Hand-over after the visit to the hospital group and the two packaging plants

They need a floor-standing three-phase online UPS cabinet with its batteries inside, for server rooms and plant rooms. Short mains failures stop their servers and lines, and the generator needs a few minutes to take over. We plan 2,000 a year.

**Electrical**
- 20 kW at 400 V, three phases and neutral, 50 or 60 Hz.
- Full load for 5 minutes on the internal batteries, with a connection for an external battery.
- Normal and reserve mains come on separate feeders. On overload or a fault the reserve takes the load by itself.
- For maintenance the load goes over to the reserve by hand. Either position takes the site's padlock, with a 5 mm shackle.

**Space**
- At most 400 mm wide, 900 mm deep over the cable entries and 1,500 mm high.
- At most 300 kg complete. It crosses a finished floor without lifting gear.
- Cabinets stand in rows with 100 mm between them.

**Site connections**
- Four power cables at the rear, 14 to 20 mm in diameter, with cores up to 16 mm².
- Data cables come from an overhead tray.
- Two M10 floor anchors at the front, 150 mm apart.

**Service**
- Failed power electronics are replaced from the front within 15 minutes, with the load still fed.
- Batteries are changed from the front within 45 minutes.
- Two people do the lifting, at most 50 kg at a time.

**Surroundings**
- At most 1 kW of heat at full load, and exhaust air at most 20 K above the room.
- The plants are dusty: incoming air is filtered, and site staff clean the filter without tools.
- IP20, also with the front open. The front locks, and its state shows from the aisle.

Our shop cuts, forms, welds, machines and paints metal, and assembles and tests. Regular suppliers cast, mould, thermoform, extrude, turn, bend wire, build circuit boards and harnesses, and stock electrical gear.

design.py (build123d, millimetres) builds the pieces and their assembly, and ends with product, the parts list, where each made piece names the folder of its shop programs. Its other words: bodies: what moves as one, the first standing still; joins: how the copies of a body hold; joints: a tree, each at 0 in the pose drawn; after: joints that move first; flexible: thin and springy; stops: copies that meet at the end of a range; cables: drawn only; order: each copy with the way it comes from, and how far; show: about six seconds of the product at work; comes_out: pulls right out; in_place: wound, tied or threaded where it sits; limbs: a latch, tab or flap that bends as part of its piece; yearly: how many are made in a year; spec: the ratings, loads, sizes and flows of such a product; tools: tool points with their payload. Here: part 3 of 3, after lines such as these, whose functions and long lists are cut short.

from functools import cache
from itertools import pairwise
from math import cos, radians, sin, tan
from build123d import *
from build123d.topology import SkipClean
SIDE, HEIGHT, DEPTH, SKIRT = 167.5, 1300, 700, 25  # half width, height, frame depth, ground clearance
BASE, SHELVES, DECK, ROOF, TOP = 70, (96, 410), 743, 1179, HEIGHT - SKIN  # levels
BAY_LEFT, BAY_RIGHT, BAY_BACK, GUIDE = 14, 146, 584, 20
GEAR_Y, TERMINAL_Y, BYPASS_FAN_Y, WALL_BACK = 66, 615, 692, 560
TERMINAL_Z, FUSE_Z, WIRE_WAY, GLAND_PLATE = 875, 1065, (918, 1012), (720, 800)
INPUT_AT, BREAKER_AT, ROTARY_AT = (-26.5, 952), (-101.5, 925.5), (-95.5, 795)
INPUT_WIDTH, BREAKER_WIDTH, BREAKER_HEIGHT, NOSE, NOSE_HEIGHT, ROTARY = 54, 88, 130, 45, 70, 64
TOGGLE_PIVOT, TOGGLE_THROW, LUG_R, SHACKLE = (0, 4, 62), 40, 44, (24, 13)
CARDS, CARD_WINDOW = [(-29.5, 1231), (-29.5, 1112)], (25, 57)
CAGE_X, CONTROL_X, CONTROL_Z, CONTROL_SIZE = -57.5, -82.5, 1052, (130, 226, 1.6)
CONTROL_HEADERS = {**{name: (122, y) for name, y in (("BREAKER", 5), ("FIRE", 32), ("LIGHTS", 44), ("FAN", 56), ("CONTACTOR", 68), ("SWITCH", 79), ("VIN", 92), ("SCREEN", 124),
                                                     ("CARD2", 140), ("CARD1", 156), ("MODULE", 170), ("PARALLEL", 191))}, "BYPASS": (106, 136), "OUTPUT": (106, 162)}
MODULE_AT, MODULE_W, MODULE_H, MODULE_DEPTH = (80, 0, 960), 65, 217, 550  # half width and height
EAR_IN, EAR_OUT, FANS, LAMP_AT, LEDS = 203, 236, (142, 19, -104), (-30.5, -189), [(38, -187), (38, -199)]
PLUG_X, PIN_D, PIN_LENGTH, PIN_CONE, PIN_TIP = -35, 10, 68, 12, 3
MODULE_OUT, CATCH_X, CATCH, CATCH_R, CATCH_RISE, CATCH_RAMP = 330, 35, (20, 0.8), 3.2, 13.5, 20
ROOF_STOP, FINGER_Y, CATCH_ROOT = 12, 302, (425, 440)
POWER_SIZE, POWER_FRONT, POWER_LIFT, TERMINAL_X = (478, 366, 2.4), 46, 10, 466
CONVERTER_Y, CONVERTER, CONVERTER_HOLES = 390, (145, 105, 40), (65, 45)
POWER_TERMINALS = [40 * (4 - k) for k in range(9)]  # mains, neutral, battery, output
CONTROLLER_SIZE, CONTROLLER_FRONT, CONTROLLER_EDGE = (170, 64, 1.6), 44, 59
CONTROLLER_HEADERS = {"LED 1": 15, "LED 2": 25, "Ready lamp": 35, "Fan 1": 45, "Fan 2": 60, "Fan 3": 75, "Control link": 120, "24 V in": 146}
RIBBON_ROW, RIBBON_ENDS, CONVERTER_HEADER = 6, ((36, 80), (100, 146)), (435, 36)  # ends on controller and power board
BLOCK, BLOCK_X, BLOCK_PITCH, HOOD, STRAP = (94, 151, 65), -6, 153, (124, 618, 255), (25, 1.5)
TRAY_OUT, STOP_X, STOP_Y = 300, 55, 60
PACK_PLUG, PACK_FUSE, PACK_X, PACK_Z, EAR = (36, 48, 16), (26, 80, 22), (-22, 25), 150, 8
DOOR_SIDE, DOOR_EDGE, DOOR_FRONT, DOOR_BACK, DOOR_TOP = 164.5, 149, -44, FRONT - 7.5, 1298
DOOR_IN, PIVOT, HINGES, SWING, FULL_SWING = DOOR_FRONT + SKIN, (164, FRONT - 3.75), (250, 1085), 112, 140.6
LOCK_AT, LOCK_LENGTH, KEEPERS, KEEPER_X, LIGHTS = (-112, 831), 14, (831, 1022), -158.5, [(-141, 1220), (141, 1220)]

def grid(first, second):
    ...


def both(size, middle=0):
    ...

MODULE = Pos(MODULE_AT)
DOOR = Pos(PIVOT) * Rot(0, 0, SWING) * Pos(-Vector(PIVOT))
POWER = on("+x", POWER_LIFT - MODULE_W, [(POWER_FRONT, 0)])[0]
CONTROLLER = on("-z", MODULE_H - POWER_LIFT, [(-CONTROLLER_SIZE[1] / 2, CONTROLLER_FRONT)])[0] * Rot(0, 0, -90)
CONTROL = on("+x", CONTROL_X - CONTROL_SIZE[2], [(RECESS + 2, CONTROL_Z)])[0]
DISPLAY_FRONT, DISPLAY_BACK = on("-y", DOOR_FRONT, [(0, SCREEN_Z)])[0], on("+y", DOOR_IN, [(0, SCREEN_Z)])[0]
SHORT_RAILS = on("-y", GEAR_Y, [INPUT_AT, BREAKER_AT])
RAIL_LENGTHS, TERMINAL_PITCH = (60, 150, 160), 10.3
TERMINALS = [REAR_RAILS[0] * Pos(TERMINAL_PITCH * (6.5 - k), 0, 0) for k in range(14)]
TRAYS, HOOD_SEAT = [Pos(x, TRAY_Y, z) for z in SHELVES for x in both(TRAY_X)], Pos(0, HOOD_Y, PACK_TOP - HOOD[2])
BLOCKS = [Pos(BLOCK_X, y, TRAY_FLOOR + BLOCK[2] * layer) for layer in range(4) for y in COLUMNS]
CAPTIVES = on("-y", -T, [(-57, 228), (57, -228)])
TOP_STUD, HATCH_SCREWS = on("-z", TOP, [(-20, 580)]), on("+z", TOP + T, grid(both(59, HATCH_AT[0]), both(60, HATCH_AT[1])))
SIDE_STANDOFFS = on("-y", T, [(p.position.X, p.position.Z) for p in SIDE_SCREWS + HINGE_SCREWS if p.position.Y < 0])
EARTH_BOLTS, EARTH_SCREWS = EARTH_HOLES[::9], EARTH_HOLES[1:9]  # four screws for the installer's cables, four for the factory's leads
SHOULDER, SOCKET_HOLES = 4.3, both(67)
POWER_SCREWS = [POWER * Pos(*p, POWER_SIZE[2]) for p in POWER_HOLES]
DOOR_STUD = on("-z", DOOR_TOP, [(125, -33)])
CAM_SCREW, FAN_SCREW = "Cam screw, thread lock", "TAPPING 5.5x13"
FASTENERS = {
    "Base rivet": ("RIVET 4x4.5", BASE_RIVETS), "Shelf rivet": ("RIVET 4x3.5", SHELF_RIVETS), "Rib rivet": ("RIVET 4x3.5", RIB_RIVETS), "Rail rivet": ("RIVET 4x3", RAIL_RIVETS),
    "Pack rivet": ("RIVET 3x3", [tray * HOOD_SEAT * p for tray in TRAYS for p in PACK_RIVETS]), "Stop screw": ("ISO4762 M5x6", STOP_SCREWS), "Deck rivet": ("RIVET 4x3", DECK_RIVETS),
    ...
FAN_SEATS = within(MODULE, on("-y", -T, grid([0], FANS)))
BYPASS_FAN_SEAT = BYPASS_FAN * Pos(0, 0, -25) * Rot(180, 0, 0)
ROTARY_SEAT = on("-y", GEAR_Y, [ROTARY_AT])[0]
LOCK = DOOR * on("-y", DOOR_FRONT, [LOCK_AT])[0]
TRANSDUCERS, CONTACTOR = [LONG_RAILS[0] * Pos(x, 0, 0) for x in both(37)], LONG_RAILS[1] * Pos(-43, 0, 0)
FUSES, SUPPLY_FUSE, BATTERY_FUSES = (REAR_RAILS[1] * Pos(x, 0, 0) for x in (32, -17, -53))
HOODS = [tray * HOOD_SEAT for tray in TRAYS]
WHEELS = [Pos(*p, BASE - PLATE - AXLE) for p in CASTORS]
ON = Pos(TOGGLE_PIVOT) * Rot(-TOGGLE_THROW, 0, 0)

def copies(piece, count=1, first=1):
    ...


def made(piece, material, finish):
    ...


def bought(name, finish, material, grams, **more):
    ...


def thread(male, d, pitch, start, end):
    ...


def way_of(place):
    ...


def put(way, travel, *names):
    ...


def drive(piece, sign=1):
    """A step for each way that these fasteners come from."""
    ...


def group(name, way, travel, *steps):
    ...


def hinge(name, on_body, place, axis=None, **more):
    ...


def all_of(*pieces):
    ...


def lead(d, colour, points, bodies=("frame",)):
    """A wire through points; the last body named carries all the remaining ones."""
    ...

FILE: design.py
def cores(d, colours, start, *way, pitch=(8, 8), frame=Location(), bodies=("frame",)):
    """Wires side by side, between two rows of terminals; a pitch that is a plain number lies along x."""
    first, last = (p if isinstance(p, Vector) else Vector(p, 0, 0) for p in pitch)
    steps = [first, *[Vector(d, d, d) * 0.6] * (len(way) - 1), last]
    return [lead(d, colour, [(frame * Pos(Vector(p) + step * (k - (len(colours) - 1) / 2))).position for p, step in zip((start, *way), steps)], bodies) for k, colour in enumerate(colours)]


def terminal(k):
    """The inner entry of a power terminal and the way through its bracket."""
    x = TERMINALS[0].position.X + TERMINAL_PITCH * k
    return [(x, TERMINAL_Y + 30, TERMINAL_Z + 28), (x, TERMINAL_Y + 25, WIRE_WAY[0] + 17), (x, TERMINAL_Y - 15, WIRE_WAY[0] + 27)]

def fuse(holder, end):
    """The way from inside the cabinet into the top (1) or bottom (-1) of a fuse holder."""
    return [(holder.position.X, TERMINAL_Y + y, FUSE_Z + end * z) for y, z in ((-20, 75), (25, 72), (30, 40))]


def to_socket(contact):
    z = MODULE_AT[2] + CONTACTS[contact]
    return [(x, BAY_BACK + y, z) for x, y in ((-15, 6), (10, 36), (42, 38), (45, 14))]


def to_plug(d, colours, rows, contact):
    """Leads from a row of the power board's terminals to the plug."""
    middle, step = (rows[0] + rows[-1]) / 2, Vector(0, 0, (rows[-1] - rows[0]) / max(len(rows) - 1, 1))
    return cores(d, colours, (POWER * Pos(TERMINAL_X, middle, 9)).position, (-10, MODULE_DEPTH - 38, 0.7 * middle), (PLUG_X, MODULE_DEPTH - 14, CONTACTS[contact]),
                 pitch=(step, 8), **IN_MODULE)


def header(name, pins=2):
    """The middle of a header on the control board, and the way out behind the card cage."""
    x, y = CONTROL_HEADERS[name]
    return [(CONTROL * Pos(back, y + HEADER_PITCH.Z * (pins - 1) / 2, up)).position for back, up in ((x, 8), (CONTROL_SIZE[0] + 6, 17), (CONTROL_SIZE[0] + 42, 20))]


def to_controller(name, pins=2):
    """The way over the heat sinks into a header of the module controller."""
    return [(CONTROLLER * Pos(CONTROLLER_HEADERS[name] + HEADER_PITCH.Z * (pins - 1) / 2, CONTROLLER_EDGE - back, up)).position for back, up in ((20, 18), (0, 8))]


def tab(tray, k, sign):
    """The plus or minus tab of a tray's block, counted along the string."""
    return (tray * BLOCKS[k % 4 * 4 + k // 4] * Pos(BLOCK[0] / 2 + 6, -54, BLOCK[2] / 2 + 22 * sign)).position


def on_hood(hood, *points):
    return [(hood * Pos(p)).position for p in points]


def from_plug(hood, sign):
    """The cabinet's side of a pack's plug."""
    return on_hood(hood, *[(PACK_X[0] + 9 * sign, y, PACK_Z - z) for y, z in ((-8, 24), (-30, 60))])


PHASES, PAIR, EARTH = ("brown", "black", "grey"), ("red", "black"), "#9cb520"
TO_ROOF = [(-25, 460, 1235), (13, 460, 1262), (45, 460, 1265)]
TO_EARTH = [(-10, 590, 940), (10, 635, 930), (24, 645, 880), (10, 640, 830)]
ON_BAR = [[screw.position, screw.position + Vector(2, 18, 2)] for screw in EARTH_SCREWS]  # each lead leaves square, clear of the next screw
TO_BREAKER = [(-40, 300, 930), (-26, 110, 870), (-26, 66, 866), (-55, 45, 850), (BREAKER_AT[0], 40, 848), (BREAKER_AT[0], 44, 860.5)]
HEADER_PITCH, STACK_PITCH = Vector(0, 0, 2.5), Vector(0, 14, 0)
IN_MODULE = {"frame": MODULE, "bodies": ("module",)}
CONTACTS = {"mains": 40, "neutral": 22, "link": 8, "battery": -8, "output": -27, "earth": -44}  # heights in both halves of the drawer connector
ROOF_TO_DOOR = [(110, 120, 1245), (132, 15, 1240), (132, -10, 1242), (142, -36, 1278)]
DOWN_THE_DOOR = [(DOOR * Pos(p)).position for p in ((135, -26, 1278), (135, -24, 1245), (135, -24, 1165), (105, -26, 1120), (30, -28, 1135), (20, -34, 1162), (20, -36, 1178))]
WIRING = [
    # Terminals 0 to 3 take the mains, 4 to 7 the bypass mains, 8 to 11 the load, 12 and 13 an external battery
    *cores(5, PHASES, *terminal(1), (-90, 300, 1020), (-26, 85, 1030), (-26, 45, 1028), (INPUT_AT[0], 40, 993), pitch=(TERMINAL_PITCH, 18)),
    *cores(5, PHASES, (INPUT_AT[0], 40, 911), (-26, 42, 878), (-26, 66, 862), (-26, 110, 880), (-30, 300, 960), *to_socket("mains"), pitch=(18, 8)),
    # Output through its transducer, and bypass mains, to the bypass switch; from there to the load
    *cores(5, PHASES, (-47, 235, 775), (-47, 258, 805), (-40, 300, 900), *to_socket("output"), pitch=(24, 8)),
    *cores(5, PHASES, (-75, 35, 827), (-55, 42, 846), (-26, 66, 854), (-35, 100, 845), (-47, 120, 790), (-47, 145, 775), pitch=(STACK_PITCH, 24)),
    *cores(5, PHASES, *terminal(5), (-40, 300, 885), (-26, 110, 825), (-26, 66, 811), (-40, 40, 812), (-64, 35, 812), pitch=(TERMINAL_PITCH, STACK_PITCH)),
    *cores(5, PHASES, *terminal(9), (-25, 300, 870), (-20, 110, 812), (-26, 66, 799), (-40, 40, 785), (-64, 35, 780), pitch=(TERMINAL_PITCH, STACK_PITCH)),
    # Neutral runs straight from in to out, so the load keeps it with the module pulled
    *[lead(6, "blue", terminal(k)[:2] + terminal(k + 4)[1::-1]) for k in (3, 7)], lead(6, "blue", terminal(3) + to_socket("neutral")),
    *[lead(2.5, "blue", terminal(7) + [(x, 290, 850), (x, 255, 790), (x, 235, 765)]) for x in (-133, -59)],
    # Static bypass: transducer, contactor, fuses, thyristors, output
    *cores(5, PHASES, *terminal(5), (-120, 450, 880), (-121, 150, 840), (-121, 120, 800), (-121, 145, 775), pitch=(TERMINAL_PITCH, 24)),
    *cores(5, PHASES, (-121, 235, 775), (-124, 270, 795), (-127, 307.5, 788), pitch=(24, 15)),
    *cores(5, PHASES, (-127, 392.5, 788), (-120, 425, 860), *fuse(FUSES, -1), pitch=(15, 26.5)),
    *cores(5, PHASES, *fuse(FUSES, 1)[::-1], *TO_ROOF, (80, 540, 1283), (80, 580, 1272.5), pitch=(26.5, 23)),
    *cores(5, PHASES, (80, 620, 1272.5), (80, 590, 1288), *TO_ROOF[::-1], (-20, 500, 1050), *to_socket("output"), pitch=(23, 8)),
    # Batteries: links, each pack through its fuse to its plug, strings and external battery to the breaker
    *[lead(4, "black", [tab(tray, k, 1), tab(tray, k + 1, -1)]) for tray in TRAYS for k in range(15)],
    *[wire for tray, hood in zip(TRAYS, HOODS) for wire in (
        lead(4, "red", [tab(tray, 15, 1), *on_hood(hood, (55, 20, 74), (56, -8, 74), (25, -12, 88), (25, -12, 110))]),
        lead(4, "red", on_hood(hood, (25, -12, 190), (15, -12, 208), (-6, -10, 200), (-13, -8, 174))),
        lead(4, "black", [tab(tray, 0, -1), *on_hood(hood, (55, 20, 64), (56, -14, 64), (4, -18, 90), (3, -20, 190), (-25, -14, 198), (-31, -8, 174))]))],
    *[lead(6, "black", from_plug(left, 1) + from_plug(right, -1)[::-1]) for left, right in (HOODS[:2], HOODS[2:])],
    *[lead(6, colour, [*from_plug(HOODS[2 * shelf + (k > 0)], k), *[(4 * k, 21, SHELVES[1] + h) for h in (-25, 25) if shelf == 0],
                       (4 * k - 32, 35, DECK - 25), (4 * k - 32, 35, DECK + 15), (4 * k - 42, 22, 835), (BREAKER_AT[0] + 29 * k, 30, 845), (BREAKER_AT[0] + 29 * k, 36, 860.5)])
      for shelf in (0, 1) for colour, k in zip(PAIR, (1, -1))],
    *cores(6, PAIR, *terminal(12.5)[:2], fuse(BATTERY_FUSES, -1)[2], pitch=(TERMINAL_PITCH, 26.5)),
    *cores(6, PAIR, *fuse(BATTERY_FUSES, 1)[::-1], *TO_BREAKER, pitch=(26.5, -58)),
    *cores(6, PAIR, (BREAKER_AT[0], 40, 990.5), (-101, 45, 1028), (-101, 85, 1030), (-60, 300, 960), *to_socket("battery"), pitch=(-58, 8)),
    # Earth: module, door, top, and the minus of the 24 V
    lead(5, EARTH, [*ON_BAR[7], *TO_EARTH[:1:-1], *to_socket("earth")[2:]]),
    lead(3, EARTH, [*ON_BAR[6], *TO_EARTH[::-1], *TO_ROOF, *ROOF_TO_DOOR[:3], (140, -36, 1266),
                    *[(DOOR * DOOR_STUD[0] * Pos(0, 0, down)).position for down in (30, 6)]], ("frame",) * 13 + ("door",)),
    lead(3, EARTH, [*ON_BAR[5], *TO_EARTH[::-1], *[(TOP_STUD[0] * Pos(0, 0, down)).position for down in (120, 6)]]),
    lead(2.5, EARTH, [(-124, 455, 810), (-105, 440, 830), (-80, 480, 880), *TO_EARTH, *ON_BAR[4][::-1]]),
    # 24 V from the bypass mains, through its fuse; the module's converter feeds the control board too, through the link
    lead(2.5, "brown", terminal(4)[:2] + fuse(SUPPLY_FUSE, -1)[1:]),
    lead(2.5, "brown", fuse(SUPPLY_FUSE, 1)[::-1] + [(-115, 575, 850), (-124, 545, 810)]),
    lead(2.5, "blue", terminal(7) + [(-140, 570, 830), (-144, 545, 810)]),
    *cores(2.5, PAIR, *header("VIN"), (-70, 215, 1050), (-134, 435, 850), (-134, 455, 810), pitch=(1.6 * HEADER_PITCH, 20)),
    *cores(2, PAIR, *header("CONTACTOR"), (-127, 330, 900), (-127, 350, 833), pitch=(HEADER_PITCH, 20)),
    *cores(2, PAIR, *header("FAN"), *TO_ROOF, (135, 500, 1255), (135, 665, 1240), (110, 678, 1235), pitch=(HEADER_PITCH, Vector(0, 6, 0))),
    *cores(2, PAIR, *header("FIRE"), (-45, 432, 830), (-56, 455, 775), pitch=(HEADER_PITCH, 12)),
    *cores(4, ["white"] * 3, (-56, 545, 775), (-56, 565, 810), *TO_ROOF, (60, 520, 1262), (80, 567, 1262), pitch=(24, 23)),
    # Signals: transducers, the contacts of bypass switch and breaker, the breaker's trip coil, module, parallel units, cards
    *[lead(5, "grey", header(name, 8) + [(unit.position + (0, 0, up)) for up in (150, 60)]) for name, unit in zip(("BYPASS", "OUTPUT"), TRANSDUCERS)],
    *cores(2, PAIR, *header("SWITCH"), (-30, 110, 830), (-26, 66, 805), (-45, 52, 797), (-64, 52, 795), pitch=(HEADER_PITCH, HEADER_PITCH)),
    lead(4, "grey", header("BREAKER", 4) + [(-90, 85, 1040), (-101, 52, 1030), (BREAKER_AT[0], 52, 990.5)]),
    lead(5, "grey", header("MODULE", 6) + to_socket("link")),
    lead(5, "grey", header("PARALLEL", 3) + [(-100, 205, 1230), (-110, 150, 1200), (-108, 21, 1175)]),
    *[lead(5, "grey", header(name, 4) + [(x, 190, z), (x, 147, z)]) for name, (x, z) in zip(("CARD1", "CARD2"), CARDS)],
    # Door: screen and light bars
    *[lead(6, "black", header(name, pins) + [Vector(p) + Vector(k, k, k) for p in TO_ROOF + ROOF_TO_DOOR + DOWN_THE_DOOR], ("frame",) * 10 + ("door",))
      for name, pins, k in (("SCREEN", 4, 1.8), ("LIGHTS", 2, -1.8))],
    *[wire for x, z in LIGHTS for wire in cores(1.5, PAIR, (x, DOOR_FRONT, z + 62), (x, -34, z + 63), (0.6 * x, -32, 1240), (0.5 * x, -32, 1170), (20, -35, 1164), (20, -36, 1178),
                                                pitch=(2, 2), frame=DOOR, bodies=("door",))],
    # Module: board to plug, controller to plug and board, converter, fans and lamps
    *to_plug(5, PHASES, POWER_TERMINALS[:3], "mains"), *to_plug(6, ["blue"], POWER_TERMINALS[3:4], "neutral"),
    *to_plug(6, PAIR, POWER_TERMINALS[4:6], "battery"), *to_plug(5, PHASES, POWER_TERMINALS[6:], "output"),
    lead(5, EARTH, [(MODULE * p).position for p in (POWER_SCREWS[-1], Pos(-38, MODULE_DEPTH - 32, -30), Pos(PLUG_X, MODULE_DEPTH - 14, CONTACTS["earth"]))], ("module",)),
    *cores(4, ["grey"], *to_controller("Control link", 6)[::-1], (-10, 250, 195), (-25, MODULE_DEPTH - 60, 195), (0, MODULE_DEPTH - 45, 60), (PLUG_X, MODULE_DEPTH - 14, CONTACTS["link"]), **IN_MODULE),
    *[wire for x, y in RIBBON_ENDS for wire in cores(6, ["grey"], *[p.position for p in (POWER * Pos(RIBBON_ROW, y - 18, 10), POWER * Pos(RIBBON_ROW + 2, y - 10, 26), POWER * Pos(RIBBON_ROW + 8, 182, 26),
                                                                                  CONTROLLER * Pos(x + 10, RIBBON_ROW, 19), CONTROLLER * Pos(x + 18, RIBBON_ROW, 9))], **IN_MODULE)],
    *cores(2.5, PAIR, (POWER * Pos(*CONVERTER_HEADER, 10)).position, (10, CONVERTER_Y + 110, 30), (40, CONVERTER_Y + CONVERTER[0] / 2, 20),
           pitch=(Vector(0, -13, 0), 10), **IN_MODULE),
    *cores(2.5, PAIR, (40, CONVERTER_Y - CONVERTER[0] / 2, 20), (45, 280, 60), (20, 235, 186), *to_controller("24 V in"), pitch=(10, Vector(0, 4, 0)), **IN_MODULE),
    *[wire for name, (x, y, z) in zip(CONTROLLER_HEADERS, [(x, 3, z) for x, z in LEDS] + [(LAMP_AT[0], 31, LAMP_AT[1])] + [(44, 36, z) for z in FANS])
      for wire in cores(1.5, PAIR, (x, y, z), (x + 1, 41, max(z, -175) + 4), (46, 46, max(z, -170) + 12), (46, 50, 165), (40, 54, 182), *to_controller(name), pitch=(2, Vector(0, 2.5, 0)), **IN_MODULE)],
]
GALVANISED, BLACK = "galvanised steel DX51D", ("steel DC01", "#1e1e20 paint")
INSIDE, OUTSIDE = way_of(DOOR * DISPLAY_BACK), way_of(DOOR * DISPLAY_FRONT)
UNDONE, PRESSED = 2000, 7  # degrees that free a captive screw, and the module's catch
FAN = "fan 120 x 38 24 V 20 W 190 CFM 180 Pa, with speed signal"

product = {
    "name": "Three-phase tower UPS, 20 kW",
    "yearly": 2000,
    "pieces": {
        **{name: entry for piece in (
            "Base", "Front left upright", "Front right upright", "Rear left upright", "Rear right upright", "Shelf", "Shelf rib", "Tray rail", "Retaining bar", "Deck",
            "Partition", "Bay roof", "Socket post", "Cable chute", "Gear plate", "Terminal bracket", "Gland plate", "Floor bracket", "Battery cover", "Padlock lug", "Port plate", "Card cage",
            "Keeper", "Module box", "Module lid", "Module front", "Module ear", "Door strip", "Lock cam") for name, entry in made(piece, GALVANISED, "zinc steel").items()},
        **{name: entry for piece in ("Top", "Hatch", "Left panel", "Right panel", "Rear panel", "Terminal cover", "Door") for name, entry in made(piece, *BLACK).items()},
        **made("Switch panel", "steel DC01", "#dde1ee paint"),
        **made("Earth bar", "copper", "tin"),
        **made("Door trim", "aluminium 6063-T6", "aluminium"),
        **made("Display chin", "aluminium 5052-H32", "aluminium"),
        **made("Heat sink", "aluminium 6063-T6", "aluminium"),  # the thermal paste under modules and thyristors is left off
        **made("Bypass heat sink", "aluminium 6063-T6", "aluminium"),
        **made("Handle", "mild steel S235", "chrome"),
        **made("Guide pin", "free-cutting steel 11SMnPb30", "zinc steel"),
        **made("Filter", "foam", "#1c1b19 foam"),
        **made("Screen gasket", "foam", "#1c1b19 foam"),
        "Filter wire": {"folder": "filter_wire", "material": "spring steel", "finish": "blackened steel", "flexible": True},
        "Module catch": {"folder": "module_catch", "material": "stainless spring steel 301", "finish": "stainless steel", "flexible": True},
        **made("Display bezel", "PC-ABS V0", "#333336 plastic"),
        **made("Display housing", "PC-ABS V0", "#3a3a40 plastic"),
        **made("Battery tray", "ABS V0", "black plastic"),
        **made("Battery hood", "PC V0", "black plastic"),
        **made("Power board", "FR4", "green plastic"),
        **made("Module controller", "FR4", "green plastic"),
        **made("Control board", "FR4", "green plastic"),
        **{name: {"bought": kind, "finish": "zinc steel"} for name, (kind, _) in FASTENERS.items()},
        **{name: {"bought": FASTENERS[name][0], "finish": "blackened steel"} for name in ("Side screw", "Hinge screw", "Leaf screw", "Door screw", "Trim screw")},
        "Battery block": bought("sealed lead-acid battery 12 V 9 Ah, 151 x 65 x 94", "#c9c9cc plastic", "ABS V0", 2500),
        "Battery plug": bought("battery connector pair 2-pole 75 A 600 V, touch-proof", "red plastic", "PC V0", 50),
        "Pack fuse": bought("touch-proof fuse holder with fuse 14 x 51 40 A 500 V DC", "black plastic", "PA6 V0", 60),
        "Battery strap": bought("polyester strap 25 mm 250 kg, two loops with cam buckles and a carrying handle", "black fabric", "fabric", 90),
        **dict.fromkeys(("Castor", "Castor wheel"), bought("fixed castor 50 mm 100 kg, plate 32 x 80", "black plastic", "mild steel S235", 130)),
        "Foot": bought("levelling foot M12 x 66 with nylon locking patch", "zinc steel", "mild steel S235", 100, threads=[thread(True, 12, 1.75, 74, 16)]),
        "Foot nut": bought("self-clinching nut M12 for a 17 hole", "zinc steel", "mild steel S235", 14, threads=[thread(False, 12, 1.75, 2.2, -7)]),

        "Grommet": bought("grommet for a 30 hole", "black rubber", "rubber EPDM", 3),
        "Small grommet": bought("grommet for a 20 hole", "black rubber", "rubber EPDM", 2),
        "Oval grommet": bought("oval membrane grommet 62 x 20", "black rubber", "rubber EPDM", 5),
        "Cable gland": bought("cable gland M32 x 1.5 for cable 13 to 21", "black plastic", "PA6 V0", 30, threads=[thread(True, 32, 1.5, 0, -12)]),
        "Gland nut": bought("lock nut M32 x 1.5", "black plastic", "PA6 V0", 4, threads=[thread(False, 32, 1.5, 0, 4)]),
        "Toothed washer": bought("toothed lock washer DIN 6797 A 4.3", "zinc steel", "spring steel", 0.1),
        "Spring washer": bought("conical spring washer M4, 7 x 4.3", "blackened steel", "spring steel", 0.1),
        "Socket screw": bought("shoulder screw M4 x 5, shoulder 5 x 4.3, head 12", "zinc steel", "mild steel S235", 3, threads=[thread(True, 4, 0.7, -SHOULDER, -SHOULDER - 5)]),
        "Grip": bought("snap-in recessed pull 104 x 24", "#1c2128 plastic", "PC-ABS V0", 12, flexible=True),
        "Short rail": bought("DIN rail EN 60715 35 x 7.5 x 60", "zinc steel", "mild steel S235", 22),
        "Long rail": bought("DIN rail EN 60715 35 x 7.5 x 150", "zinc steel", "mild steel S235", 50),
        "Rear rail": bought("DIN rail EN 60715 35 x 7.5 x 160", "zinc steel", "mild steel S235", 53),
        **{name: bought("switch-disconnector 3-pole 400 V 63 A", finish, "PA6 V0", grams) for name, finish, grams in (("Input switch", "#dcdce2 plastic", 300), ("Input toggle", "black plastic", 10))},
        **{name: bought("circuit breaker 3-pole 500 V DC 80 A, with auxiliary contact and shunt trip 24 V", finish, "PA6 V0", grams) for name, finish, grams in (("Battery breaker", "#d4d4dc plastic", 950), ("Battery toggle", "black plastic", 5))},
        **{name: bought("rotary cam switch 3-pole changeover 400 V 63 A, make before break, with detent, leading auxiliary contact and padlockable lever", finish, "PA6 V0", grams) for name, finish, grams in (("Bypass switch", "#e6e6ea plastic", 600), ("Bypass knob", "black plastic", 20))},
        "Transducer": bought("isolated voltage and current transducer 3-phase 400 V 50 A, six waveform outputs, supply 24 V 2 W", "grey plastic", "PC V0", 250),
        "Auxiliary supply": bought("rail power supply 230 V to 24 V 60 W, double insulated", "grey plastic", "PC V0", 330),
        "Auxiliary fuse": bought("fuse holder 1-pole with fuse 10 x 38 2 A", "#dcdce2 plastic", "PA6 V0", 60),
        "Trigger unit": bought("isolated thyristor trigger unit 3-phase 400 V, input 24 V 2 W", "grey plastic", "PC V0", 220),
        "End clamp": bought("end clamp for 35 rail", "grey plastic", "PA6 V0", 8),
        "Backfeed contactor": bought("contactor 3-pole 400 V 50 A, coil 24 V", "grey plastic", "PA6 V0", 450),
        "Bypass fuses": bought("fuse holder 3-pole with ultra-rapid fuses 14 x 51 63 A", "#dcdce2 plastic", "PA6 V0", 350),
        "External battery fuses": bought("fuse holder 2-pole with fuses 14 x 51 63 A 500 V DC", "#dcdce2 plastic", "PA6 V0", 230),
        "Power terminal": bought("rail terminal 16 mm2 76 A 800 V", "grey plastic", "PA6 V0", 25),
        "Thyristor pair": bought("dual thyristor module 1600 V 90 A, 32 W", "black plastic", "PBT-GF30 V0", 95),
        **{name: bought("fan 60 x 25 24 V 3 W 30 CFM 80 Pa", "black plastic", "PBT-GF30 V0", 35) for name in ("Bypass fan", "Bypass fan rotor")},
        "Fan": bought(FAN, "black plastic", "PBT-GF30 V0", 230), "Fan rotor": bought(FAN, "black plastic", "PBT-GF30 V0", 100),
        "Drawer socket": bought("drawer connector socket 600 V 75 A, touch-proof, earth first, float 2", "black plastic", "PBT-GF30 V0", 190),
        "Drawer plug": bought("drawer connector plug 600 V 75 A, touch-proof, earth first, enable pin last", "black plastic", "PBT-GF30 V0", 170),
        "Network card": bought("UPS network card, mini slot, 12 V 3 W", "#202024 plastic", "FR4", 70),
        "Card slot": bought("mini slot card guide with edge connector and lead", "black plastic", "PBT-GF30 V0", 45),
        **{f"{port} {half}": bought(f"pluggable terminal block {poles}-way 5.08, header and screw plug", "#2f7f5c plastic", "PA6 V0", poles)
           for port, poles in (("Alarm", 18), ("Relay", 10)) for half in ("terminals", "header")},
        "Parallel terminals": bought("feed-through terminal strip 26-way 5.08", "#1f5530 plastic", "PA6 V0", 55),
        "Screen plug": bought("screw plug 6-way 5.08 for a pluggable terminal block", "#2f9f5c plastic", "PA6 V0", 9),
        **dict.fromkeys(("Frame leaf", "Door leaf"), bought("lift-off flag hinge 60 mm", "blackened steel", "mild steel S235", 17)),
        "IGBT module": bought("three-level IGBT power module 1200 V 75 A with isolated gate drivers and current sensors, 200 W", "#e8e8e0 plastic", "PBT-GF30 V0", 300),
        "Link converter": bought("enclosed isolated DC-DC converter 200 to 1000 V in, 24 V 5 A out, loss 15 W", "aluminium", "aluminium 5052-H32", 485,
                                 threads=[{"male": False, "d": 3, "pitch": 0.5, "from": [*p, 0], "to": [*p, 6]} for p in grid(*map(both, CONVERTER_HOLES))]),
        "Choke": bought("toroidal power choke 350 uH 60 A, 25 W, base with M4 insert", "copper", "copper", 650, threads=[thread(False, 4, 0.7, 0, 8)]),
        "Ready lamp": bought("pilot lamp 22 mm LED green 24 V 0.5 W", "#12b573 plastic", "PC V0", 20, threads=[thread(True, 22, 1, 0, -14)]),
        "Lamp nut": bought("round ring nut M22 x 1", "black plastic", "PA6 V0", 2, threads=[thread(False, 22, 1, 0, 4)]),
        "Status LED": {"bought": "LED 3", "finish": "#203828 plastic"},
        "Captive ferrule": bought("captive panel screw M4", "zinc steel", "mild steel S235", 2),
        "Captive screw": bought("captive panel screw M4", "zinc steel", "mild steel S235", 3, threads=[thread(True, 4, 0.7, -5, -10)]),
        "Touch screen": bought("5 inch colour touch display with controller 24 V 3 W", "#dfe5ee plastic", "glass", 160),
        "Light bar": bought("self-adhesive LED light bar green 24 V 1 W, 135 x 12", "#27b52a plastic", "PC V0", 6),
        "Lock": bought("quarter-turn cam lock 19 mm with detent", "black paint", "zinc", 40, threads=[thread(True, 19, 1, 0, -12)]),
        "Lock barrel": bought("quarter-turn cam lock 19 mm with detent", "chrome", "zinc", 12, threads=[thread(False, 4, 0.7, -16.6, -4)]),
        "Lock nut": bought("ring nut M19 x 1", "zinc steel", "mild steel S235", 5, threads=[thread(False, 19, 1, 0, 4)]),
        "Buffer": {"bought": "FOOT 10x7.5"},
        "Cable clip": bought("self-adhesive cable clip", "white plastic", "PA6 V0", 2),
    },
    "bodies": {
        "frame": ["Base-1"],  # with the feet, which screw up and down, and the trays, which slide out in service
        "door": all_of("Door", ("Door strip", 2), ("Door trim", 2), "Filter", ("Filter wire", 4), "Display bezel", "Display chin", "Touch screen", "Screen plug", "Screen gasket", "Display housing",
                       ("Light bar", 2), "Lock", "Lock nut", ("Door leaf", 2), ("Cable clip", 2), ("Buffer", 2), "Leaf screw", "Door screw", "Trim screw", "Display screw", "Earth stud", "Earth nut"),
        "module": all_of("Module box", "Module lid", "Module front", ("Module ear", 2), ("Handle", 2), ("Guide pin", 2), "Power board", "Module controller", ("IGBT module", 3), ("Heat sink", 3),
                         ("Choke", 8), "Link converter", "Module catch", ("Fan", 3), "Drawer plug", "Ready lamp", "Lamp nut", ("Status LED", 2), ("Captive ferrule", 2), "Fan screw", "Handle screw",
                         "Lid screw", "Plug screw", "Pin nut", "Sink screw", ("Spring washer", 12), "Board screw", "Controller screw", "Board standoff", "Catch stud", "Catch nut", "Converter screw", "Choke screw"),
        "lock": all_of("Lock barrel", "Lock cam", CAM_SCREW, "Cam washer"), "input": ["Input toggle-1"], "battery": ["Battery toggle-1"], "bypass": ["Bypass knob-1"], "bypass fan": ["Bypass fan rotor-1"],
        **{f"{body} {k}": [f"{piece}-{k}"] for body, piece, count in (("fan", "Fan rotor", 3), ("screw", "Captive screw", 2), ("wheel", "Castor wheel", 4)) for k in range(1, count + 1)},
    },
    "joins": [
        # Self-clinching fasteners, which the sheet flows into; their knurls and undercuts are left off
        *[[name, sheet, "press"] for names, sheet in ((copies("Foot nut", 4), "Base-1"), (all_of("Bypass stud"), "Bay roof-1"), (all_of("Control standoff"), "Card cage-1"),
                                                     (all_of("Wall stud"), "Partition-1"), (all_of("Board standoff", "Catch stud"), "Module box-1"), (["Earth stud-1"], "Door-1"),
                                                     (["Top stud-1"], "Top-1"), (all_of("Cage stud"), "Port plate-1")) for name in names],
        *[[name, f"Front {'left' if place.position.X < 0 else 'right'} upright-1", "press"] for name, place in zip(all_of("Side standoff"), SIDE_STANDOFFS)],
        *[[f"Captive ferrule-{k}", f"Module ear-{k}", "press"] for k in (1, 2)],
        *[[name, rail, "snap"] for names, rail in ((["Input switch-1"], "Short rail-1"), (["Battery breaker-1"], "Short rail-2"), (copies("Transducer", 2), "Long rail-1"),
                                                   (["Backfeed contactor-1"], "Long rail-2"), (all_of("Auxiliary supply", "Trigger unit"), "Long rail-3"),
                                                   (all_of(("Power terminal", 14), ("End clamp", 2)), "Rear rail-1"),
                                                   (all_of("Bypass fuses", "Auxiliary fuse", "External battery fuses"), "Rear rail-2")) for name in names],
        ["Grip-1", "Battery cover-1", "snap"], ["Screen plug-1", "Touch screen-1", "snap"],
        *[[name, "Power board-1", "solder"] for name in all_of(("IGBT module", 3), ("Choke", 8))],
        *[[name, "Control board-1", "solder"] for name in ("Alarm header-1", "Relay header-1")],
        *[[name, "Module front-1", "glue"] for name in copies("Status LED", 2)],
        *[[name, "Door-1", "glue"] for name in all_of(("Light bar", 2), ("Cable clip", 2), ("Buffer", 2))],
        ["Display chin-1", "Display bezel-1", "glue"], ["Screen gasket-1", "Touch screen-1", "glue"],
        # Trays lie between the shelf's guides, its lip and the retaining bar; the straps pass through the slots of tray and hood, and tie the blocks between them
        *[[f"Battery tray-{k + 1}", f"Shelf-{k // 2 + 1}", "rests"] for k in range(4)],
        *[[f"Battery block-{16 * k + column}", f"Battery tray-{k + 1}", "rests"] for k, column in grid(range(4), range(1, 5))],
        *[[f"Battery hood-{k + 1}", f"Battery block-{16 * k + 12 + column}", "rests"] for k, column in grid(range(4), range(1, 5))],
        *[[f"Battery strap-{k // 16 * 2 + k % 4 // 2 + 1}", f"Battery block-{k + 1}", "tie"] for k in range(64)],
    ],
    "joints": [
        hinge("door", "frame", Pos(*PIVOT, HINGES[0]), range=[-SWING, FULL_SWING - SWING], lifts_off=True),
        hinge("lock", "door", LOCK, range=[0, 90], holds_by=["Lock-1", "Lock barrel-1"]),
        hinge("input", "frame", SHORT_RAILS[0] * ON, [1, 0, 0], range=[0, 2 * TOGGLE_THROW], holds_by=["Input switch-1", "Input toggle-1"]),
        hinge("battery", "frame", SHORT_RAILS[1] * ON, [1, 0, 0], range=[0, 2 * TOGGLE_THROW], holds_by=["Battery breaker-1", "Battery toggle-1"]),
        hinge("bypass", "frame", ROTARY_SEAT * Pos(0, 0, NOSE_HEIGHT), range=[0, 90], holds_by=["Bypass switch-1", "Bypass knob-1"]),
        {"name": "module", "type": "slide", "on": "frame", "moves": "module", "at": MODULE_AT, "axis": [0, -1, 0], "range": [0, MODULE_DEPTH + PIN_LENGTH + 10],
         "comes_out": True, "after": {"screw 1": UNDONE, "screw 2": UNDONE, "catch": PRESSED}},
        *[hinge(f"screw {k}", "frame", MODULE * place, type="screw", pitch=0.7, range=[0, UNDONE], comes_out=True) for k, place in enumerate(CAPTIVES, 1)],
        *[hinge(f"fan {k}", "module", place * Pos(0, 0, -19)) for k, place in enumerate(FAN_SEATS, 1)],
        hinge("bypass fan", "frame", BYPASS_FAN_SEAT * Pos(0, 0, -12)),
        *[hinge(f"wheel {k}", "frame", place, [1, 0, 0]) for k, place in enumerate(WHEELS, 1)],
    ],
    "limbs": [{"name": "catch", "of": "Module catch-1", "box": [[100, FINGER_Y - 15, ROOF - 10], [130, CATCH_ROOT[0] - 8, ROOF + 15]],
               "at": [MODULE_AT[0] + CATCH_X, CATCH_ROOT[0] - 8, ROOF - 4], "axis": [1, 0, 0], "range": [0, PRESSED]}],
    # The door has no stay: wide open, its edge meets the right panel
    "stops": [{"joint": "door", "at": -SWING, "between": ["Buffer-1", "Left panel-1"]}, {"joint": "door", "at": FULL_SWING - SWING, "between": ["Door-1", "Right panel-1"]},
              {"joint": "module", "at": 0, "between": ["Module ear-2", "Deck-1"]}],
    "order": sum([
        put("+z", 100, "Base-1"), put("-z", 50, *copies("Foot nut", 4)),
        *[put("-z", 50, f"Castor-{k}", f"Castor wheel-{k}") for k in range(1, 5)], drive("Castor screw"),
        put("-z", 90, *copies("Foot", 4)),
        put("-x", 40, "Front left upright-1", "Rear left upright-1"), put("+x", 40, "Front right upright-1", "Rear right upright-1"), drive("Base rivet"), drive("Side standoff", -1),
        *[group(f"shelf {k}", "+z", 1300, put("+z", 30, f"Shelf-{k}"), put("-z", 30, f"Shelf rib-{k}"), put("+z", 16, *copies("Rib rivet", 3, 3 * k - 2), *copies("Stop screw", 2, 2 * k - 1)))
          + put("+z", 1000, *copies("Tray rail", 2, 2 * k - 1)) for k in (1, 2)], drive("Shelf rivet"), drive("Rail rivet"),
        put("+z", 600, "Deck-1"), drive("Deck rivet"),
        group("bay wall", "+z", 600, put("+z", 50, "Partition-1"), drive("Wall stud", -1), put("-x", 30, "Gear plate-1", "Terminal bracket-1"), drive("Wall nut")),
        put("+z", 600, "Socket post-1"),
        group("roof", "+z", 200, put("+z", 50, "Bay roof-1"), drive("Bypass stud", -1)), put("+z", 50, "Cable chute-1"), drive("Bay rivet"),
        put("+z", 20, "Grommet-1", "Small grommet-2"), put("-y", 20, "Grommet-2", "Grommet-3"), put("+x", 20, "Grommet-4"),
        put("-y", 30, "Drawer socket-1"), put("-y", 16, *copies("Socket screw", 2)),
        put("-y", 70, "Short rail-1", "Short rail-2"), put("+z", 30, *copies("Long rail", 3)), [{"put": [rail], "path": [[0, 15, 0], [20, 0, 0], [0, 90, 0]]} for rail in copies("Rear rail", 2)], put("+y", 100, "Earth bar-1"),
        drive("Rail screw"), drive("Earth bolt"), drive("Earth screw"),
        put("-y", 90, "Input switch-1", "Input toggle-1"), put("-y", 90, "Battery breaker-1", "Battery toggle-1"),
        put("-y", 100, "Bypass switch-1", "Bypass knob-1"), drive("Rotary screw"),
        put("+z", 30, *all_of(("Transducer", 2), "Backfeed contactor", "Auxiliary supply", "Trigger unit")),
        *[put("+y", 30, name) for name in all_of(("Power terminal", 14), ("End clamp", 2), "Bypass fuses", "Auxiliary fuse", "External battery fuses")],
        put("+z", 130, "Bypass fan-1", "Bypass fan rotor-1"), drive("Bypass fan screw"),
        put("+z", 130, "Bypass heat sink-1"), drive("Bypass nut"), put("+z", 70, *copies("Thyristor pair", 3)), drive("Thyristor screw"),
        group("top", "+z", 40, put("+z", 40, "Top-1"), drive("Top stud", -1), drive("Top nut"), put("+z", 20, "Oval grommet-2")), drive("Top rivet"),
        put("+z", 20, "Hatch-1"), put("+z", 16, "Toothed washer-6"), drive("Hatch screw"),
        group("panel", "-y", 200,
              put("+y", 30, "Port plate-1"), drive("Cage stud", -1), put("-x", 30, "Parallel terminals-1"), drive("Strip screw"),
              group("cage", "+y", 40, put("+y", 30, "Card cage-1"), drive("Control standoff", -1), put("+x", 60, *copies("Card slot", 2)), drive("Slot screw"),
                    group("control", "-x", 30, put("-x", 30, "Control board-1"), *[put("+x", 20, f"{port} header-1", f"{port} terminals-1") for port in ("Alarm", "Relay")]),
                    drive("Control screw")), drive("Cage nut"),
              put("-y", 140, *copies("Network card", 2)), drive("Card screw"),
              group("face", "-y", 30, put("-y", 30, "Switch panel-1"), put("-y", 20, "Oval grommet-1", "Small grommet-1")),
              drive("Port screw")),
        put("-y", 16, "Toothed washer-5"), drive("Panel screw"), put("-y", 30, "Padlock lug-1"), drive("Lug screw"),
        group("glands", "+y", 30, put("+y", 30, "Gland plate-1"), put("+y", 20, *copies("Cable gland", 4)), put("-y", 20, *copies("Gland nut", 4))), drive("Gland plate screw"),
        put("+y", 30, "Rear panel-1", "Terminal cover-1"), put("+y", 16, *copies("Toothed washer", 2, 3)), drive("Rear screw"), drive("Terminal cover screw"),
        group("left side", "-x", 40, put("-x", 40, "Left panel-1"), put("-y", 20, *copies("Keeper", 2)), drive("Keeper rivet")),
        put("+x", 40, "Right panel-1"), put("+y", 16, *copies("Toothed washer", 2)), drive("Side screw"), put("-y", 30, *copies("Frame leaf", 2)), drive("Hinge screw"),
        group("module", "-y", 640,
              put("+x", 50, "Module box-1"), drive("Board standoff", -1), put("+y", 30, "Drawer plug-1", *copies("Guide pin", 2)), drive("Plug screw"), drive("Pin nut"),
              drive("Catch stud", -1), put("-z", 20, "Module catch-1"), drive("Catch nut"),
              *[[{"put": all_of(piece), "path": [[0, 0, -40], [120, 0, 0]]}] for piece in ("Module controller", "Controller screw")],
              *[group(f"ear {k}", "-y", 20, put("-y", 20, f"Module ear-{k}"), put("-y", 20, f"Captive ferrule-{k}", f"Captive screw-{k}")) for k in (1, 2)],
              group("front", "-y", 60, put("-y", 30, "Module front-1"), put("-y", 40, "Ready lamp-1"), put("+y", 40, "Lamp nut-1", *copies("Status LED", 2))),
              put("-y", 30, *copies("Handle", 2)), drive("Handle screw"),
              *[put("+x", 140, f"Fan-{k}", f"Fan rotor-{k}") for k in (1, 2, 3)], drive("Fan screw"),
              group("power board", "+x", 140, put("+x", 30, "Power board-1"), put("+x", 30, *all_of(("IGBT module", 3), ("Choke", 8))), drive("Choke screw")), drive("Board screw"),
              put("+x", 120, *copies("Heat sink", 3)), put("+x", 90, *copies("Spring washer", 12)), drive("Sink screw"),
              group("lid", "+x", 50, put("+x", 30, "Module lid-1"), put("-x", 30, "Link converter-1"), drive("Converter screw")), drive("Lid screw")),
        *[[{"group": f"tray {k}", "steps": sum([
            put("+z", 30, f"Battery tray-{k}"), *[put("+z", 50, *copies("Battery block", 4, 16 * k - 15 + 4 * layer)) for layer in range(4)],
            group(f"hood {k}", "+z", 280, put("+z", 30, f"Battery hood-{k}"), put("-y", 30, f"Battery plug-{k}", f"Pack fuse-{k}"), put("-y", 16, *copies("Pack rivet", 4, 4 * k - 3))),
            [{"put": copies("Battery strap", 2, 2 * k - 1), "in_place": "threaded"}]], [])},
           {"put": [f"@tray {k}"], "path": [[0, 10 - TRAY_OUT, 0], [0, 0, 5], [0, -430, 0]]}] for k in range(1, 5)],
        put("-y", 70, *copies("Retaining bar", 2)), drive("Bar bolt"),
        group("battery cover", "-y", 30, put("-y", 30, "Battery cover-1"), put("-y", 20, "Grip-1")), drive("Cover screw"),
        put("-y", 30, "Floor bracket-1"), drive("Bracket washer"), drive("Bracket bolt"),
        group("door", "+z", 30,
              put(INSIDE, 50, "Door-1"), drive("Earth stud", -1), drive("Earth nut"), put(OUTSIDE, 30, *copies("Door trim", 2), *copies("Light bar", 2), "Touch screen-1"), put(OUTSIDE, 20, "Screen gasket-1"), drive("Trim screw"),
              group("bezel", OUTSIDE, 30, put(OUTSIDE, 30, "Display bezel-1"), put(OUTSIDE, 20, "Display chin-1")), put(INSIDE, 50, "Display housing-1"), drive("Display screw"), put("-z", 30, "Screen plug-1"),
              put(OUTSIDE, 40, "Lock-1", "Lock barrel-1"), put(INSIDE, 40, "Lock nut-1"),
              put(INSIDE, 50, "Filter-1"), put(INSIDE, 50, *copies("Filter wire", 4)), put(INSIDE, 40, "Lock cam-1"), drive("Cam washer"), drive(CAM_SCREW),
              put(INSIDE, 40, *copies("Cable clip", 2), *copies("Buffer", 2)),
              put(INSIDE, 20, *copies("Door strip", 2), *copies("Door leaf", 2)), drive("Door screw"), drive("Leaf screw")),
    ], []),
    "cables": WIRING,
    "show": [
        {"move": {"bypass": 90}, "seconds": 0.3}, {"move": {"input": 2 * TOGGLE_THROW, "battery": 2 * TOGGLE_THROW}, "seconds": 0.3},
        {"move": {"screw 1": UNDONE, "screw 2": UNDONE}, "seconds": 0.3}, {"move": {"module": 300}, "seconds": 0.9}, {"move": {"module": 0}, "seconds": 0.9},
        {"move": {"screw 1": 0, "screw 2": 0}, "seconds": 0.3}, *[{"move": {switch: 0}, "seconds": 0.2} for switch in ("input", "battery", "bypass")],
        {"light": True, "move": dict.fromkeys(("fan 1", "fan 2", "fan 3", "bypass fan"), 1440), "seconds": 1.2, "steady": True},
        {"move": {"door": -SWING}, "seconds": 1.4}, {"move": {"lock": 90}, "seconds": 0.5},
    ],
    "spec": {
        "grams": 252000, "size": [None, None, HEIGHT], "volts": 400, "watts": 20000, "ip": 20,
        "mates": [["Module front-1", "fan 120 seat"], ["Bay roof-1", "fan 60 seat"]],
        "swap": {"pull": [0, -1, 0], "grip": "Handle-1", "release": "catch", "tools": True, "undo": copies("Captive screw", 2)},
        "air": {"in": [0, -1, 0], "watts": 830, "rise": 15},
        "amps": {"Earth bar-1": 63},
        "loads": [{"on": "Handle-1", "newtons": 250, "way": [0, -1, 0]}, {"on": "Input switch-1", "newtons": 100, "way": [0, 1, 0]},
                  {"on": "Power terminal-7", "newtons": 100, "way": [0, -1, 0]}, {"on": "Network card-2", "newtons": 60, "way": [0, 1, 0]}],
    },
}
